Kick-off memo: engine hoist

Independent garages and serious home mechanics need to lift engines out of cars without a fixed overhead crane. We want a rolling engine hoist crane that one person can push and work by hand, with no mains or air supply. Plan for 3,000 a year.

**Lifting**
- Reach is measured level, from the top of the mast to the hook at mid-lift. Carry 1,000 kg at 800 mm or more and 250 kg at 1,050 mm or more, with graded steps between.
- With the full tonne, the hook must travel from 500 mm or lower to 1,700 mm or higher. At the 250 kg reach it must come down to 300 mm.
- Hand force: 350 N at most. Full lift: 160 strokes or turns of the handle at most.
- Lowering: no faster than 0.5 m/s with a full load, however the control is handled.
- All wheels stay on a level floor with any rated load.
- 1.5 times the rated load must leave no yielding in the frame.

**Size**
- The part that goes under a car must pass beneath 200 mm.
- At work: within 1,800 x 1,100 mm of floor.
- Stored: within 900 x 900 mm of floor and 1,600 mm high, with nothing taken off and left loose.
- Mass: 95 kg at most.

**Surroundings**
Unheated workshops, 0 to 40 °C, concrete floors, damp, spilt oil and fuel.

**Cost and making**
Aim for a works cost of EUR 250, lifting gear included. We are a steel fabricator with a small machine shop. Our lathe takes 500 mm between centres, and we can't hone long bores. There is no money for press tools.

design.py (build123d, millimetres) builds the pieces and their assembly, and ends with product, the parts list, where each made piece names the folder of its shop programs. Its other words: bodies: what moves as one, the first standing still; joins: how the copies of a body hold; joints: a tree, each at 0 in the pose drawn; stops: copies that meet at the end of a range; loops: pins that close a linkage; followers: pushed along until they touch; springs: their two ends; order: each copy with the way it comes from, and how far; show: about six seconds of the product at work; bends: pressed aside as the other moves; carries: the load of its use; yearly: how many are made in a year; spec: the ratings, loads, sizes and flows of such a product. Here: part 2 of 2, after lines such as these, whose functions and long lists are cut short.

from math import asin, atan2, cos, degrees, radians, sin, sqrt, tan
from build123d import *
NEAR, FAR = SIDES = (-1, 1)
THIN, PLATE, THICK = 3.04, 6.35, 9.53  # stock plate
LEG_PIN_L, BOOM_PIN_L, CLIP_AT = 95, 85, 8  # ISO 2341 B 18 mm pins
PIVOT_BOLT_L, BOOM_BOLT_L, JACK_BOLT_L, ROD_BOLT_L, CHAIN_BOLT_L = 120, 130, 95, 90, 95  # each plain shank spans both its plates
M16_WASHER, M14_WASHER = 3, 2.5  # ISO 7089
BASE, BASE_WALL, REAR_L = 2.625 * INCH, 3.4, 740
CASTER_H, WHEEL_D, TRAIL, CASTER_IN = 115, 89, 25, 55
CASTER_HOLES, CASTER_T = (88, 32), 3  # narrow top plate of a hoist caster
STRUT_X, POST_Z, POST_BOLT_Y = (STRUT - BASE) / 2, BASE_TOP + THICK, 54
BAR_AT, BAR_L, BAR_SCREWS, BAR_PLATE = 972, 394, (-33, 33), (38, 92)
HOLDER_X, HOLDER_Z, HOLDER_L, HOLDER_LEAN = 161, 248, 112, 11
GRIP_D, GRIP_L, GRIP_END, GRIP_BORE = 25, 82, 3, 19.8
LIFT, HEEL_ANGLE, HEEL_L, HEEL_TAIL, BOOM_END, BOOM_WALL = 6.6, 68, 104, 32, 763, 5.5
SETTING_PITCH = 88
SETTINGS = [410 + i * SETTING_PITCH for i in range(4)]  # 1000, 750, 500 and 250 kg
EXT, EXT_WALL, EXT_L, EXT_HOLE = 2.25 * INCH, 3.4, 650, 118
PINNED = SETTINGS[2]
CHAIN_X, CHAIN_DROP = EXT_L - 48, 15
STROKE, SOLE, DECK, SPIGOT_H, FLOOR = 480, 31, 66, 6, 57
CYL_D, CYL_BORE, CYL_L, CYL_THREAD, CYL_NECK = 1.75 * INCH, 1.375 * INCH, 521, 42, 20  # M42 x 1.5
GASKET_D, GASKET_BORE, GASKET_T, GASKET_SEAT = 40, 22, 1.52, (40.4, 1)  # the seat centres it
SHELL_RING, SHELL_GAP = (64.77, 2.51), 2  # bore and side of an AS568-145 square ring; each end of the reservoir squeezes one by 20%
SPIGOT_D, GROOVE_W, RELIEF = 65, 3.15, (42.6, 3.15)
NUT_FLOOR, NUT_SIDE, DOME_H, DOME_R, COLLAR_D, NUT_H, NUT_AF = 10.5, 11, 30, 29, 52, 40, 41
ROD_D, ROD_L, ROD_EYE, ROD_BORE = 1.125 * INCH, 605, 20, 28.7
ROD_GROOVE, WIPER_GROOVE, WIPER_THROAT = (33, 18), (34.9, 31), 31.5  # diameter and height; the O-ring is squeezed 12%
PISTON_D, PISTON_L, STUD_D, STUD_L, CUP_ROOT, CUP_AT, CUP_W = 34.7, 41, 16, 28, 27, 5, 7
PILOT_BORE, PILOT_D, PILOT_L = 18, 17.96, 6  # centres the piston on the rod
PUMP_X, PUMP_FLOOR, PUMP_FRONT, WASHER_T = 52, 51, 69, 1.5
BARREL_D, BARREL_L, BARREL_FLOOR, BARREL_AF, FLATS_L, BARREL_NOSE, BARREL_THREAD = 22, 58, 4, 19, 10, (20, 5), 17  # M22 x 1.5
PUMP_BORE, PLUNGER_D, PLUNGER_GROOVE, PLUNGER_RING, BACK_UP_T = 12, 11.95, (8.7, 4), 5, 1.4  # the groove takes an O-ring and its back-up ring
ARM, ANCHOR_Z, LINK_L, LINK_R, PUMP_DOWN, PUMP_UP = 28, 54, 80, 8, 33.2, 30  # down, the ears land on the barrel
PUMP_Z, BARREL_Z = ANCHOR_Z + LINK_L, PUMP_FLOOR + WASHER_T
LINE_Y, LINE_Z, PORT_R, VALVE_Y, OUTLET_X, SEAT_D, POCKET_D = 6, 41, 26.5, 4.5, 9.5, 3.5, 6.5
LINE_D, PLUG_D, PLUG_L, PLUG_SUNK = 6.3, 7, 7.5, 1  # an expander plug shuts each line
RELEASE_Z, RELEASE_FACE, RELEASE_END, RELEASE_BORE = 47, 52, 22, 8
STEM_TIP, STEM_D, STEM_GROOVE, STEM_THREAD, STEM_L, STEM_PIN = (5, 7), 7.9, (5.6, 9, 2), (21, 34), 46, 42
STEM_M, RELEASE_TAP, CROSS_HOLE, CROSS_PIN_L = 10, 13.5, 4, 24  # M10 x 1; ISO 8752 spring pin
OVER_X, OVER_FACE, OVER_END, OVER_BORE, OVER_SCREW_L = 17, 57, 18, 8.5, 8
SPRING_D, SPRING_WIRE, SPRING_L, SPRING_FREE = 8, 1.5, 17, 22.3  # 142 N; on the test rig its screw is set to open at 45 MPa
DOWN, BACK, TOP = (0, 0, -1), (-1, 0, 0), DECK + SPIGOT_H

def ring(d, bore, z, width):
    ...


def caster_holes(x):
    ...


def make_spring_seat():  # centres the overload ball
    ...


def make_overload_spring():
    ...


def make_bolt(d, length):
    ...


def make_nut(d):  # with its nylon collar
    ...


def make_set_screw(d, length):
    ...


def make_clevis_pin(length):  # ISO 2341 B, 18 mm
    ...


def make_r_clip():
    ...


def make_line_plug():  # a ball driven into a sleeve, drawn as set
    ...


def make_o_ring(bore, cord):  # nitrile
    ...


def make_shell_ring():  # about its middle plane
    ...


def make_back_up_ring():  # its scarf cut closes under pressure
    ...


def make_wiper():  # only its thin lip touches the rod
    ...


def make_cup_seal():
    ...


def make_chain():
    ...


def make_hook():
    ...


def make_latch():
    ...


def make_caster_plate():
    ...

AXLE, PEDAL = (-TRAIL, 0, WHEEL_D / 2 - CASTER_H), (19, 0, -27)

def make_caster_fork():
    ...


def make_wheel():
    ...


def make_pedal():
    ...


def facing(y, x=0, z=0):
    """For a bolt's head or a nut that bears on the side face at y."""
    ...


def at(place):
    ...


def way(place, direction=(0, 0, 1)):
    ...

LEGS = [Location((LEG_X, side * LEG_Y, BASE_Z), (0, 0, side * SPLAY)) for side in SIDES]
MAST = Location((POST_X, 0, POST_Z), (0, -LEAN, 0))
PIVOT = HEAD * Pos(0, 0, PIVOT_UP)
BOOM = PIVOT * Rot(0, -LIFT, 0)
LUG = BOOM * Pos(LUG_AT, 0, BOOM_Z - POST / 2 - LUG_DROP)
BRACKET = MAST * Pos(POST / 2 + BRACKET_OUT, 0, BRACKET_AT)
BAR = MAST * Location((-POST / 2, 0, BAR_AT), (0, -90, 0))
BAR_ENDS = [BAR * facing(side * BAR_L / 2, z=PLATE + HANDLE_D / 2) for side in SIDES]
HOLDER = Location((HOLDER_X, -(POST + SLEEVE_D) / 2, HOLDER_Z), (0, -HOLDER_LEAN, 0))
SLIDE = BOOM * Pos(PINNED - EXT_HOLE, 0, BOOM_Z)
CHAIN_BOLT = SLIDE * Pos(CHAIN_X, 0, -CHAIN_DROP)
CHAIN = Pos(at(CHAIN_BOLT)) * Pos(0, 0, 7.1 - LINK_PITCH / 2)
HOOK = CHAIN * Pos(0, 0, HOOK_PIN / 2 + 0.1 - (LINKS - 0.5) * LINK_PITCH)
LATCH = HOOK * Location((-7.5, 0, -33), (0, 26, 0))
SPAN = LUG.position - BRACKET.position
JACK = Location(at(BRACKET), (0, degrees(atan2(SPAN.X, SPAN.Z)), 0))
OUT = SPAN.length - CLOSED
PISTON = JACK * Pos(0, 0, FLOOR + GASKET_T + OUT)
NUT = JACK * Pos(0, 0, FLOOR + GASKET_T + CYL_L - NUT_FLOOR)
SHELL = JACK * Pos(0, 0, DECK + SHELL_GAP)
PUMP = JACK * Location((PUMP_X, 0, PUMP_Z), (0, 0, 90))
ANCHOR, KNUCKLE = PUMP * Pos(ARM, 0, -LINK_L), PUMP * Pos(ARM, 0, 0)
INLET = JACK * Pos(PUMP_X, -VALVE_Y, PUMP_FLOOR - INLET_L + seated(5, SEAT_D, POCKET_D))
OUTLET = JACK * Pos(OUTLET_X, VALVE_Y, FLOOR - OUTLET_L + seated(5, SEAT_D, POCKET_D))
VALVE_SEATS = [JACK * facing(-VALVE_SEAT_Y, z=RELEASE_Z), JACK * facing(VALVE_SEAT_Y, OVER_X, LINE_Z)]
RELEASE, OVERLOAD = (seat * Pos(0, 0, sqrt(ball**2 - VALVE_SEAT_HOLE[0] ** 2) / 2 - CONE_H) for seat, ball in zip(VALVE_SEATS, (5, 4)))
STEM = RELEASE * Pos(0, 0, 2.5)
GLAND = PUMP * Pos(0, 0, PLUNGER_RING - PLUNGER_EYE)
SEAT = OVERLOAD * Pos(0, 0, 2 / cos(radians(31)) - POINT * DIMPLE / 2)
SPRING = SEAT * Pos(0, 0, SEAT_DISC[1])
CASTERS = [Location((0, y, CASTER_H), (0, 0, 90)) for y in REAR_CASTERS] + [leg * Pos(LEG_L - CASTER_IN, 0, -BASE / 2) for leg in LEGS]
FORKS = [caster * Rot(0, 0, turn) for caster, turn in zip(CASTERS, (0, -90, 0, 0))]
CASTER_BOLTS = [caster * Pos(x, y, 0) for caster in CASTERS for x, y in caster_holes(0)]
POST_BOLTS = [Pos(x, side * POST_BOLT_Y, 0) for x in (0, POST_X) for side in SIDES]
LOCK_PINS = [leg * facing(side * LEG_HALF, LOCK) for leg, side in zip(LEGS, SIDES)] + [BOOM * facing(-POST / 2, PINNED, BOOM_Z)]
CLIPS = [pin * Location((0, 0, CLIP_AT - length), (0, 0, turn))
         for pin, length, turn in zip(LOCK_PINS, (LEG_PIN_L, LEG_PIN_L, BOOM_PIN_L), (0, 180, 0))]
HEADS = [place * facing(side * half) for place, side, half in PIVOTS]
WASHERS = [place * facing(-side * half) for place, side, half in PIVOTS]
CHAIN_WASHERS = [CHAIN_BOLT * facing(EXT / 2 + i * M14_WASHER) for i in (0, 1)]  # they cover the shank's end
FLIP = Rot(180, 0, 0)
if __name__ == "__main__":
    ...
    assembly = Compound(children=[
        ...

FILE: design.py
        RELEASE * Sphere(2.5),  # Release ball-1
        *[place * Sphere(2.5) for place in (INLET, OUTLET)],  # Check ball
        OVERLOAD * Sphere(2),  # Overload ball-1
        SEAT * make_spring_seat(),  # Spring seat-1
        SPRING * make_overload_spring(),  # Overload spring-1

        SPRING * Pos(0, 0, SPRING_L + OVER_SCREW_L) * make_set_screw(10, OVER_SCREW_L),  # Overload screw-1
        JACK * facing(OVER_FACE - 0.6, OVER_X, LINE_Z) * make_set_screw(10, OVER_SCREW_L),  # Overload cap-1
        *[JACK * Location((PUMP_FRONT - PLUG_SUNK, side * LINE_Y, LINE_Z), (0, 90, 0)) * make_line_plug() for side in SIDES],  # Line plug
        JACK * Pos(PUMP_X, 0, PUMP_FLOOR) * ring(20, 16, 0, WASHER_T),  # Barrel washer-1
        PISTON * Pos(0, 0, CUP_AT + 0.9) * make_cup_seal(),  # Cup seal-1
        *[place * Pos(0, 0, -SHELL_GAP / 2) * make_shell_ring() for place in (SHELL, NUT)],  # Shell ring
        NUT * Pos(0, 0, ROD_GROOVE[1] + GROOVE_W / 2) * make_o_ring(28, 2.5),  # Rod ring-1
        NUT * Pos(0, 0, WIPER_GROOVE[1]) * make_wiper(),  # Wiper-1
        GLAND * Pos(0, 0, (PLUNGER_GROOVE[1] - BACK_UP_T) / 2) * make_o_ring(8.5, 2),  # Plunger ring-1
        GLAND * Pos(0, 0, PLUNGER_GROOVE[1]) * make_back_up_ring(),  # Back-up ring-1
        STEM * Pos(0, 0, STEM_GROOVE[1] + STEM_GROOVE[2] / 2) * make_o_ring(5.5, 1.5),  # Stem ring-1
        *[head * make_bolt(16, PIVOT_BOLT_L) for head in HEADS[:2]],  # Pivot bolt
        HEADS[2] * make_bolt(16, BOOM_BOLT_L),  # Boom bolt-1
        HEADS[3] * make_bolt(16, JACK_BOLT_L),  # Jack bolt-1
        HEADS[4] * make_bolt(16, ROD_BOLT_L),  # Rod bolt-1
        *[place * ring(30, 17, 0, M16_WASHER) for place in WASHERS],  # Pivot washer
        *[place * Pos(0, 0, M16_WASHER) * make_nut(16) for place in WASHERS],  # Pivot nut
        *[place * Pos(0, 0, POST_Z) * make_bolt(14, 100) for place in POST_BOLTS],  # Post bolt
        *[place * Pos(0, 0, CASTER_H) * FLIP * ring(28, 15, 0, M14_WASHER) for place in POST_BOLTS],  # Post washer
        *[place * Pos(0, 0, CASTER_H - M14_WASHER) * FLIP * make_nut(14) for place in POST_BOLTS],  # Post nut
        *[BAR * Pos(x, 0, PLATE) * make_bolt(8, 20) for x in BAR_SCREWS],  # Bar screw
        *[pin * make_clevis_pin(LEG_PIN_L) for pin in LOCK_PINS[:2]],  # Leg pin
        LOCK_PINS[2] * make_clevis_pin(BOOM_PIN_L),  # Boom pin-1
        *[clip * make_r_clip() for clip in CLIPS],  # R-clip
        CHAIN_BOLT * facing(-EXT / 2) * make_bolt(14, CHAIN_BOLT_L),  # Chain bolt-1
        *[place * ring(28, 15, 0, M14_WASHER) for place in CHAIN_WASHERS],  # Chain washer
        CHAIN_WASHERS[1] * Pos(0, 0, M14_WASHER) * make_nut(14),  # Chain nut-1
        CHAIN * make_chain(),  # Chain-1
        HOOK * make_hook(),  # Hook-1
        LATCH * make_latch(),  # Latch-1
        *[caster * make_caster_plate() for caster in CASTERS],  # Caster plate
        *[fork * make_caster_fork() for fork in FORKS],  # Caster fork
        *[fork * Location(AXLE, (90, 0, 0)) * make_wheel() for fork in FORKS],  # Wheel
        *[fork * Pos(PEDAL) * make_pedal() for fork in FORKS[2:]],  # Pedal
        *[place * Pos(0, 0, -CASTER_T) * FLIP * make_bolt(8, 16) for place in CASTER_BOLTS],  # Caster bolt
        *[place * Pos(0, 0, BASE_WALL) * make_nut(8) for place in CASTER_BOLTS],  # Caster nut
    ])

RED, S355, S235, TURNING = "#d8291f paint", "structural steel S355", "mild steel S235", "free-cutting steel 11SMnPb30"
CASTER, TACKLE = "swivel caster, 89 mm iron wheel, 500 kg", "3/8 in grade 43 chain with latched clevis slip hook, 2.4 t"


def made(material, finish, *names):
    return {name: {"folder": name.lower().replace(" ", "_"), "material": material, "finish": finish, "threads": THREADS.get(name, [])} for name in names}


def unit(name, finish="zinc steel", material="steel", **more):
    return {"bought": name, "finish": finish, "material": material, **more}


def thread(male, d, pitch, start, end):
    return {"male": male, "d": d, "pitch": pitch, "from": start, "to": end}


def shank_bolt(d, length):
    shank = length - 2 * d - (6 if length <= 125 else 12)
    return unit(f"hexagon bolt ISO 4014 M{d}x{length} 10.9", threads=[thread(True, d, 2, (0, 0, -shank), (0, 0, -length))])


def copies(name, *numbers):
    return [f"{name}-{n}" for n in numbers]


def one(*names):
    return [f"{name}-1" for name in names]


def joint(name, kind, on, moves, place, axis, **more):
    return {"name": name, "type": kind, "on": on, "moves": moves, "at": at(place), "axis": way(place, axis), **more}


def put(what, place=Pos(), direction=(0, 0, 1), travel=60):
    return {"put": [what] if isinstance(what, str) else what, "from": way(place, direction), "travel": travel}


def group(name, first, *steps):
    return {"group": name, "steps": [{"put": [first] if isinstance(first, str) else first}, *steps]}


def bolted(bolt, i):
    """The steps that fit the bolt, washer and nut of pivot i."""
    return [put(bolt, HEADS[i], travel=BOOM_BOLT_L + 5),
            put(f"Pivot washer-{i + 1}", WASHERS[i], travel=50), put(f"Pivot nut-{i + 1}", WASHERS[i], travel=46)]


def caster_steps(i):
    four = range(4 * i + 1, 4 * i + 5)
    parts = [f"{name}-{i + 1}" for name in ("Caster plate", "Caster fork", "Wheel")] + copies("Pedal", i - 1) * (i > 1)
    out = (-1 if i == 0 else 1, 0, 0)
    return [put(parts, direction=DOWN), *[put(f"Caster nut-{n}", CASTERS[i], out, 100) for n in sorted(four, reverse=i == 0)],
            *[{"put": [f"Caster bolt-{n}"], "path": [(0, 0, -16.5), way(CASTERS[i], (0, 4 * y, 0))]} for n, (_, y) in zip(four, caster_holes(0))]]

def raised(angle):
    span = (BOOM * Rot(0, -angle, 0) * BOOM.inverse() * LUG).position - BRACKET.position
    return {"ram": span.length - SPAN.length, "chain": -angle}


X, Y, Z, MINUS_Y = (1, 0, 0), (0, 1, 0), (0, 0, 1), (0, -1, 0)
CORNERS = ("near rear", "far rear", "near front", "far front")
LOCKS = ("near", "far", "boom")
TANK, CHAMBER, UNDER_PISTON = (at(JACK * Pos(x, 0, z)) for x, z in ((-PORT_R, TOP + 20), (PUMP_X, BARREL_Z + 10), (0, TOP)))
PUSHED_IN = BOOM_END + 20 - (PINNED - EXT_HOLE + CHAIN_X)  # the chain meets the end of the boom
PLATES = copies("Outer plate", 1, 2) + copies("Inner plate", 1, 2)

THREADS = {
    "Valve base": [thread(False, CYL_THREAD, 1.5, (0, 0, TOP), (0, 0, FLOOR + GASKET_SEAT[1] + RELIEF[1])),
                   thread(False, BARREL_D, 1.5, (PUMP_X, 0, DECK), (PUMP_X, 0, PUMP_FLOOR + 2.5)),
                   thread(False, STEM_M, 1, (0, -RELEASE_FACE, RELEASE_Z), (0, RELEASE_TAP - RELEASE_FACE, RELEASE_Z))],
    "Cylinder": [thread(True, CYL_THREAD, 1.5, (0, 0, 0), (0, 0, CYL_NECK - 3)), thread(True, CYL_THREAD, 1.5, (0, 0, CYL_L), (0, 0, CYL_L - CYL_NECK + 3))],
    "Top nut": [thread(False, CYL_THREAD, 1.5, (0, 0, -SPIGOT_H), (0, 0, NUT_FLOOR - RELIEF[1]))],
    "Nut plate": [thread(False, 8, 1.25, (x, 0, THICK / 2), (x, 0, -THICK / 2)) for x in BAR_SCREWS],
    "Barrel": [thread(True, BARREL_D, 1.5, (0, 0, BARREL_NOSE[1]), (0, 0, BARREL_THREAD))],
    "Rod": [thread(False, STUD_D, 2, (0, 0, PILOT_L + 2), (0, 0, STUD_L + 4))],
    "Piston": [thread(True, STUD_D, 2, (0, 0, PISTON_L + PILOT_L + 4), (0, 0, PISTON_L + STUD_L))],
    "Release screw": [thread(True, STEM_M, 1, (0, 0, STEM_THREAD[0]), (0, 0, STEM_THREAD[1]))],
}

product = {
    "name": "Folding shop crane, 1 tonne",
    "yearly": 3000,
    "pieces": {
        **made(S355, RED, "Rear tube", "Front tube", "Outer plate", "Inner plate", "Leg", "Foot plate", "Post", "Strut", "Jack bracket",
               "Heel", "Pivot sleeve", "Boom", "Boom lug", "Handle", "Post head", "Spacer", "Socket", "Socket ear", "Link"),
        **made(S235, RED, "Base angle", "Foot", "Holder", "Holder floor", "Nut plate", "Bar plate", "Push bar", "Reservoir"),
        **made(S355, "black paint", "Extension"),
        **made(S355, "steel", "Cylinder"),
        **made("ductile iron", RED, "Valve base"),
        **made(TURNING, RED, "Top nut", "Barrel"),
        **made("steel C45", RED, "Release screw"),
        **made(TURNING, "steel", "Piston", "Spring seat"),
        **made("hardened shaft steel", "chrome", "Rod"),
        **made("alloy steel 42CrMo4", "chrome", "Plunger"),  # 42CrMo4 bar is ordered hardened and tempered (+QT)
        **made("alloy steel 42CrMo4", "steel", "Valve seat"),
        **made("alloy steel 42CrMo4", "zinc steel", "Link pin", "Plunger pin"),
        **made("copper", "copper", "Gasket"),
        **made("spring steel", "steel", "Overload spring"),
        **made("rubber NBR", "black rubber", "Grip", "Filler plug"),
        **{name: {"bought": size} for name, size in {
            "E-clip": "DIN6799 5", "Release ball": "BALL 5", "Check ball": "BALL 5", "Overload ball": "BALL 4",
            "Overload screw": "ISO4026 M10x8", "Overload cap": "ISO4026 M10x8", "Chain washer": "ISO7089 M14",
            "Rod ring": "ORING 28x2.5", "Plunger ring": "ORING 8.5x2", "Stem ring": "ORING 5.5x1.5",
            "Pivot washer": "ISO7089 M16", "Pivot nut": "ISO7040 M16", "Post bolt": "ISO4017 M14x100", "Post washer": "ISO7089 M14",
            "Post nut": "ISO7040 M14", "Chain nut": "ISO7040 M14", "Bar screw": "ISO4017 M8x20",  # the bar screws are set in thread locker
            "Caster bolt": "ISO4017 M8x16", "Caster nut": "ISO7040 M8"}.items()},
        "Pivot bolt": shank_bolt(16, PIVOT_BOLT_L), "Boom bolt": shank_bolt(16, BOOM_BOLT_L), "Jack bolt": shank_bolt(16, JACK_BOLT_L),
        "Rod bolt": shank_bolt(16, ROD_BOLT_L), "Chain bolt": shank_bolt(14, CHAIN_BOLT_L),
        "Leg pin": unit("clevis pin ISO 2341 B 18x95"), "Boom pin": unit("clevis pin ISO 2341 B 18x85"),
        "Release pin": unit("slotted spring pin ISO 8752 4x24", "blackened steel", "spring steel"),
        "Stop pin": unit("slotted spring pin ISO 8752 3x24", "blackened steel", "spring steel"),
        "R-clip": unit("R-clip, 4 mm wire, for an 18 mm pin", material="spring steel", flexible=True),
        "Barrel washer": unit("sealing washer DIN 7603 A 16x20x1.5", "copper", "copper"),
        "Line plug": unit("ball expander plug for a 7 mm hole, 450 bar", "steel"),
        "Shell ring": unit("square-section ring AS568-145, NBR", "#d8291f rubber", "rubber NBR"),
        "Wiper": unit("rod wiper 1 1/8 x 1 3/8 x 1/8 in, NBR", "black rubber", "rubber NBR"),
        "Back-up ring": unit("back-up ring 8.7x12x1.4, scarf cut, nylon", "white plastic", "PA6", flexible=True),
        "Cup seal": unit("piston cup seal 35x27x6, polyurethane with back-up ring, 50 MPa", "blue plastic", "TPU"),
        "Chain": unit(TACKLE), "Hook": unit(TACKLE), "Latch": unit(TACKLE),
        "Caster plate": unit(CASTER), "Caster fork": unit(CASTER), "Pedal": unit(CASTER), "Wheel": unit(CASTER, "black paint", "cast iron"),
    },
    "bodies": {
        "frame": one("Rear tube"),
        **{f"{LOCKS[i]} leg": [f"Leg-{i + 1}", f"Caster plate-{i + 3}", *[f"Caster {part}-{4 * i + n}" for part in ("bolt", "nut") for n in range(9, 13)]] for i in (0, 1)},
        **{f"{name} pin": [pin] for name, pin in zip(LOCKS, ("Leg pin-1", "Leg pin-2", "Boom pin-1"))},
        **{f"{name} clip": [f"R-clip-{i}"] for i, name in enumerate(LOCKS, 1)},
        **{f"{name} fork": [f"Caster fork-{i}"] for i, name in enumerate(CORNERS, 1)},
        **{f"{name} wheel": [f"Wheel-{i}"] for i, name in enumerate(CORNERS, 1)},
        **{f"{name} pedal": [f"Pedal-{i}"] for i, name in enumerate(CORNERS[2:], 1)},
        "boom": one("Heel", "Pivot sleeve", "Boom", "Rod bolt") + copies("Boom lug", 1, 2) + ["Pivot washer-5", "Pivot nut-5"],
        "extension": one("Extension", "Chain bolt", "Chain nut") + copies("Chain washer", 1, 2),
        "chain": one("Chain", "Hook"),
        "latch": one("Latch"),
        "jack": one("Valve base", "Gasket", "Cylinder", "Reservoir", "Filler plug", "Top nut", "Barrel", "Barrel washer", "Overload spring",
                    "Overload screw", "Overload cap", "Stop pin", "Rod ring", "Wiper") + [f"{name}-{n}" for name in ("Line plug", "Shell ring", "Valve seat") for n in (1, 2)],
        "ram": one("Piston", "Rod", "Cup seal"),
        "plunger": one("Plunger", "Plunger ring", "Back-up ring"),
        "socket": one("Socket", "Plunger pin") + copies("Socket ear", 1, 2) + copies("E-clip", 2, 4) + ["Link pin-2"],
        "links": copies("Link", 1, 2) + copies("Link pin", 1, 3) + copies("E-clip", 1, 3),
        "release screw": one("Release screw", "Release pin", "Stem ring"),
        "release ball": one("Release ball"),
        "inlet ball": ["Check ball-1"],
        "outlet ball": ["Check ball-2"],
        "overload ball": one("Overload ball", "Spring seat"),
        "handle": ["Handle-1", "Grip-3"],
    },
    "joins": [  # MIG fillets, but for the heel's butt weld, the nut plate's plug weld, the spacers and the pivot sleeve, which are dressed flush
        *[[plate, member, "weld"] for plate in PLATES for member in one("Rear tube", "Base angle")],
        *[[f"{name}-{n}", f"{member}-1", "weld"] for n in (1, 2) for name, member in (
            ("Inner plate", "Front tube"), ("Foot", "Base angle"), ("Jack bracket", "Post"), ("Boom lug", "Boom"), ("Socket ear", "Socket"))],
        *[[*one(*pair), "weld"] for pair in (("Post", "Foot plate"), ("Strut", "Foot plate"), ("Strut", "Post"), ("Post head", "Post"),
                                             ("Nut plate", "Post"), ("Holder", "Post"), ("Holder floor", "Holder"), ("Push bar", "Bar plate"),
                                             ("Heel", "Boom"), ("Pivot sleeve", "Heel"))],
        *[[f"Spacer-{n}", "Rear tube-1" if n < 3 else "Front tube-1", "weld"] for n in (1, 2, 3, 4)],
        ["Grip-1", "Push bar-1", "press"], ["Grip-2", "Push bar-1", "press"], ["Grip-3", "Handle-1", "press"],
        ["Release pin-1", "Release screw-1", "press"],  # 4.4 mm when free, and drawn as fitted, without its slot
        ["Filler plug-1", "Reservoir-1", "press"],
        ["Stop pin-1", "Valve base-1", "press"],
        *[[copy, "Valve base-1", "press"] for copy in copies("Valve seat", 1, 2) + copies("Line plug", 1, 2)],
    ],
    "joints": [
        joint("lift", "hinge", "frame", "boom", PIVOT, MINUS_Y),
        joint("jack swing", "hinge", "frame", "jack", BRACKET, Y),
        # Oil drives the ram, 3.5 mm a stroke of the plunger, and the oil that the cup seal and two balls shut in holds it
        joint("ram", "slide", "jack", "ram", JACK, Z, range=[-OUT, STROKE - OUT], holds_by=one("Cup seal", "Cylinder")),
        joint("plunger", "slide", "jack", "plunger", PUMP, Z),
        joint("pump", "hinge", "plunger", "socket", PUMP, Y, range=[-PUMP_DOWN, PUMP_UP], holds_by="hand"),
        joint("link swing", "hinge", "jack", "links", ANCHOR, Y),
        joint("release", "screw", "jack", "release screw", STEM, Z, pitch=1, range=[0, 2 * 360]),  # a turn lets the load down, and the stop pin ends the second
        joint("release ball", "slide", "jack", "release ball", RELEASE, Z, range=[0, 1.5]),
        joint("inlet", "slide", "jack", "inlet ball", INLET, Z, range=[0, 1.8], holds_by="load"),
        joint("outlet", "slide", "jack", "outlet ball", OUTLET, Z, range=[0, 1], holds_by="load"),
        joint("overload", "slide", "jack", "overload ball", OVERLOAD, Z, range=[0, 1], holds_by="load"),  # oil lifts it off its seat, and its spring shuts it
        joint("reach", "slide", "boom", "extension", SLIDE, X, range=[PUSHED_IN, SETTING_PITCH], after={"boom pin": BOOM_PIN_L + 5}, comes_out=True),
        joint("chain", "hinge", "extension", "chain", CHAIN_BOLT, MINUS_Y, slack=True),
        joint("latch", "hinge", "chain", "latch", LATCH, MINUS_Y, range=[0, 35], holds_by=one("Latch", "Hook")),
        joint("handle", "slide", "frame", "handle", HOLDER, Z, range=[0, HOLDER_L + 5], loose=True),  # at work it sits in the socket or on the release screw
        # Each pin also goes into the other holes, for the folded leg or another reach, and its clip rides on it
        *[joint(f"{name} pin", "slide", on, f"{name} pin", pin, Z, range=[0, LEG_PIN_L + 5], after={f"{name} clip": 40}, comes_out=True)
          for name, on, pin in zip(LOCKS, ("frame", "frame", "boom"), LOCK_PINS)],
        *[joint(f"{name} clip", "slide", on, f"{name} clip", clip, Y, range=[0, 40], comes_out=True)
          for name, on, clip in zip(LOCKS, ("frame", "frame", "boom"), CLIPS)],
        *[joint(f"{name} fold", "hinge", "frame", f"{name} leg", leg, MINUS_Y, range=[0, 90], after={f"{name} pin": LEG_PIN_L + 5})
          for name, leg in zip(LOCKS, LEGS)],
        *[joint(f"{name} swivel", "hinge", on, f"{name} fork", fork, Z) for name, on, fork in zip(CORNERS, ("frame", "frame", "near leg", "far leg"), FORKS)],
        *[joint(f"{name} wheel", "hinge", f"{name} fork", f"{name} wheel", fork * Pos(AXLE), Y) for name, fork in zip(CORNERS, FORKS)],
        *[joint(f"{name} brake", "hinge", f"{name} fork", f"{name} pedal", fork * Pos(PEDAL), Y, range=[0, 10], holds_by=[f"Pedal-{i}", f"Caster fork-{i + 2}"])
          for i, (name, fork) in enumerate(zip(CORNERS[2:], FORKS[2:]), 1)],
    ],
    "loops": [{"between": ["ram", "boom"], "at": at(LUG), "axis": Y}, {"between": ["links", "socket"], "at": at(KNUCKLE), "axis": way(KNUCKLE, Y)}],
    "followers": [{"joint": "release ball", "between": one("Release ball", "Release screw"), "toward": 1}],  # pushed by the oil
    "bends": [[f"R-clip-{i}", pin] for i, pin in enumerate(("Leg pin-1", "Leg pin-2", "Boom pin-1"), 1)],
    "springs": [{"copy": "Overload spring-1", "from": ["overload ball", at(SPRING)], "to": ["jack", at(SPRING * Pos(0, 0, SPRING_L))]}],
    "stops": [
        {"joint": "ram", "at": -OUT, "between": one("Piston", "Gasket")},
        {"joint": "ram", "at": STROKE - OUT, "between": one("Piston", "Top nut")},
        {"joint": "pump", "at": -PUMP_DOWN, "between": one("Socket ear", "Barrel")},
        {"joint": "pump", "at": PUMP_UP, "between": ["Socket ear-1", "Link pin-3"]},
        {"joint": "release", "at": 2 * 360, "between": one("Release screw", "Stop pin")},
    ],
    "order": [
        {"put": one("Rear tube")},
        put(PLATES, direction=X), put("Front tube-1", direction=X, travel=150), put("Base angle-1", direction=DOWN), put(copies("Foot", 1, 2), direction=X),
        put(copies("Spacer", 1, 2, 3, 4), travel=BASE),
        *caster_steps(0), *caster_steps(1),
        *[step for i in (0, 1) for step in (
            group(f"leg {i + 1}", f"Leg-{i + 1}", *caster_steps(i + 2)), put(f"@leg {i + 1}", travel=150), *bolted(f"Pivot bolt-{i + 1}", i),
            put(f"Leg pin-{i + 1}", LOCK_PINS[i], travel=LEG_PIN_L + 5), put(f"R-clip-{i + 1}", CLIPS[i], Y))],
        group("post", "Foot plate-1", put("Post-1"), put("Strut-1", direction=BACK), put("Nut plate-1", MAST, travel=220),
              put("Post head-1"), put(copies("Jack bracket", 1, 2), direction=X),
              group("holder", "Holder-1", put("Holder floor-1", HOLDER, DOWN)), put("@holder", direction=MINUS_Y)),
        put("@post", travel=100), put(copies("Post bolt", 1, 2, 3, 4), travel=105),
        put(copies("Post washer", 1, 2, 3, 4), direction=DOWN), put(copies("Post nut", 1, 2, 3, 4), direction=DOWN),
        group("jack", "Valve base-1",
              put(copies("Line plug", 1, 2), JACK, X), put(copies("Check ball", 1, 2), JACK), put(one("Gasket", "Barrel washer"), JACK),
              *[put(f"Valve seat-{i}", seat) for i, seat in enumerate(VALVE_SEATS, 1)],
              *[put(name, OVERLOAD) for name in one("Overload ball", "Spring seat", "Overload spring", "Overload screw", "Overload cap")],
              put("Release ball-1", RELEASE),
              group("release", "Release screw-1", put("Release pin-1", STEM, X), put("Stem ring-1", STEM, DOWN)), put("@release", RELEASE), put("Stop pin-1", JACK, BACK),
              group("ram", "Piston-1", put("Cup seal-1", JACK, DOWN), put("Rod-1", JACK)),
              group("cylinder", "Cylinder-1", put("@ram", JACK, DOWN, ROD_L + STROKE)),  # from the foot: the cup's lip trails, and passes no hole
              put("@cylinder", JACK), put("Shell ring-1", JACK, travel=ROD_L + STROKE), put("Reservoir-1", JACK, travel=ROD_L + STROKE),
              group("top nut", "Top nut-1", put("Rod ring-1", JACK, DOWN), put("Wiper-1", JACK), put("Shell ring-2", JACK, DOWN)),
              put("@top nut", JACK, travel=STROKE), put("Barrel-1", JACK),
              group("plunger", "Plunger-1", put("Back-up ring-1", JACK, DOWN), put("Plunger ring-1", JACK, DOWN)), put("@plunger", JACK),
              group("socket", "Socket-1", put(copies("Socket ear", 1, 2), JACK, DOWN)), put("@socket", JACK),
              put("Plunger pin-1", JACK, X), put("E-clip-4", JACK, Y), put(copies("Link", 1, 2), JACK, Y),
              put(copies("Link pin", 1, 2, 3), JACK, X), put(copies("E-clip", 1, 2, 3), JACK, Y), put("Filler plug-1", JACK, Y)),
        put("@jack", direction=X, travel=100), *bolted("Jack bolt-1", 3),
        group("boom", "Boom-1", put("Heel-1", BOOM, BACK), put(copies("Boom lug", 1, 2), BOOM, DOWN), put("Pivot sleeve-1", direction=Y, travel=75)),
        put("@boom", travel=120), *bolted("Boom bolt-1", 2), *bolted("Rod bolt-1", 4),
        put("Extension-1", SLIDE, X, EXT_L), put("Boom pin-1", LOCK_PINS[2], travel=BOOM_PIN_L + 5), put("R-clip-3", CLIPS[2], Y),
        put(one("Chain", "Hook", "Latch"), direction=DOWN),
        put("Chain bolt-1", direction=MINUS_Y, travel=CHAIN_BOLT_L + 5),
        *[put(name, direction=Y) for name in ("Chain washer-1", "Chain washer-2", "Chain nut-1")],
        group("push bar", "Bar plate-1", put("Push bar-1", BAR), put("Grip-1", BAR_ENDS[0], travel=GRIP_L), put("Grip-2", BAR_ENDS[1], travel=GRIP_L)),
        put("@push bar", BAR), put(copies("Bar screw", 1, 2), BAR),
        group("handle", "Handle-1", put("Grip-3", HOLDER, travel=GRIP_L)), put("@handle", HOLDER, travel=HOLDER_L + 5),
    ],
    "show": [
        *[step for lift in (12, 24, 36, 48) for step in (
            {"move": {"pump": PUMP_UP, "inlet": 1.5, "outlet": 0}, "seconds": 0.35},
            {"move": {"pump": -PUMP_DOWN, "inlet": 0, "outlet": 1, **raised(lift)}, "seconds": 0.55})],
        {"move": {"release": 360, "outlet": 0}, "seconds": 0.5},
        *[{"move": raised(lift), "seconds": 0.5, "steady": True} for lift in (25, 0, -25, -45)],
        {"move": {"release": 0, "pump": 0}, "seconds": 0.4},
    ],
    "carries": [{"on": ["Hook-1"], "newtons": 4905}],
    "spec": {
        "size": [1550, 905, 1595], "grams": 84900,
        "loads": [{"on": "Hook-1", "newtons": 4905, "way": DOWN},
                  # the full tonne hangs at the first hole's reach, with the extension pushed in
                  {"on": "Extension-1", "newtons": 9810, "way": DOWN, "at": at(CHAIN_BOLT * Pos(SETTINGS[0] - PINNED, 0, 0))},
                  {"in": "Cylinder-1", "bar": 450}, {"in": "Barrel-1", "bar": 450}],
        "flows": [
            {"of": "hydraulic oil", "bar": 1, "in": TANK, "out": CHAMBER, "open": {"inlet": 1.8}, "shut": {"inlet": 0}, "bore": 0.7},
            {"of": "hydraulic oil", "bar": 410, "in": CHAMBER, "out": UNDER_PISTON, "open": {"outlet": 1}, "shut": {"outlet": 0}, "bore": 0.7},
            {"of": "hydraulic oil", "bar": 410, "in": UNDER_PISTON, "out": TANK, "open": {"release": 540}, "shut": {"release": 0}, "bore": 0.7},
            {"of": "hydraulic oil", "bar": 450, "in": CHAMBER, "out": TANK, "open": {"overload": 1}, "shut": {"overload": 0}, "bore": 0.2},
        ],
    },
}
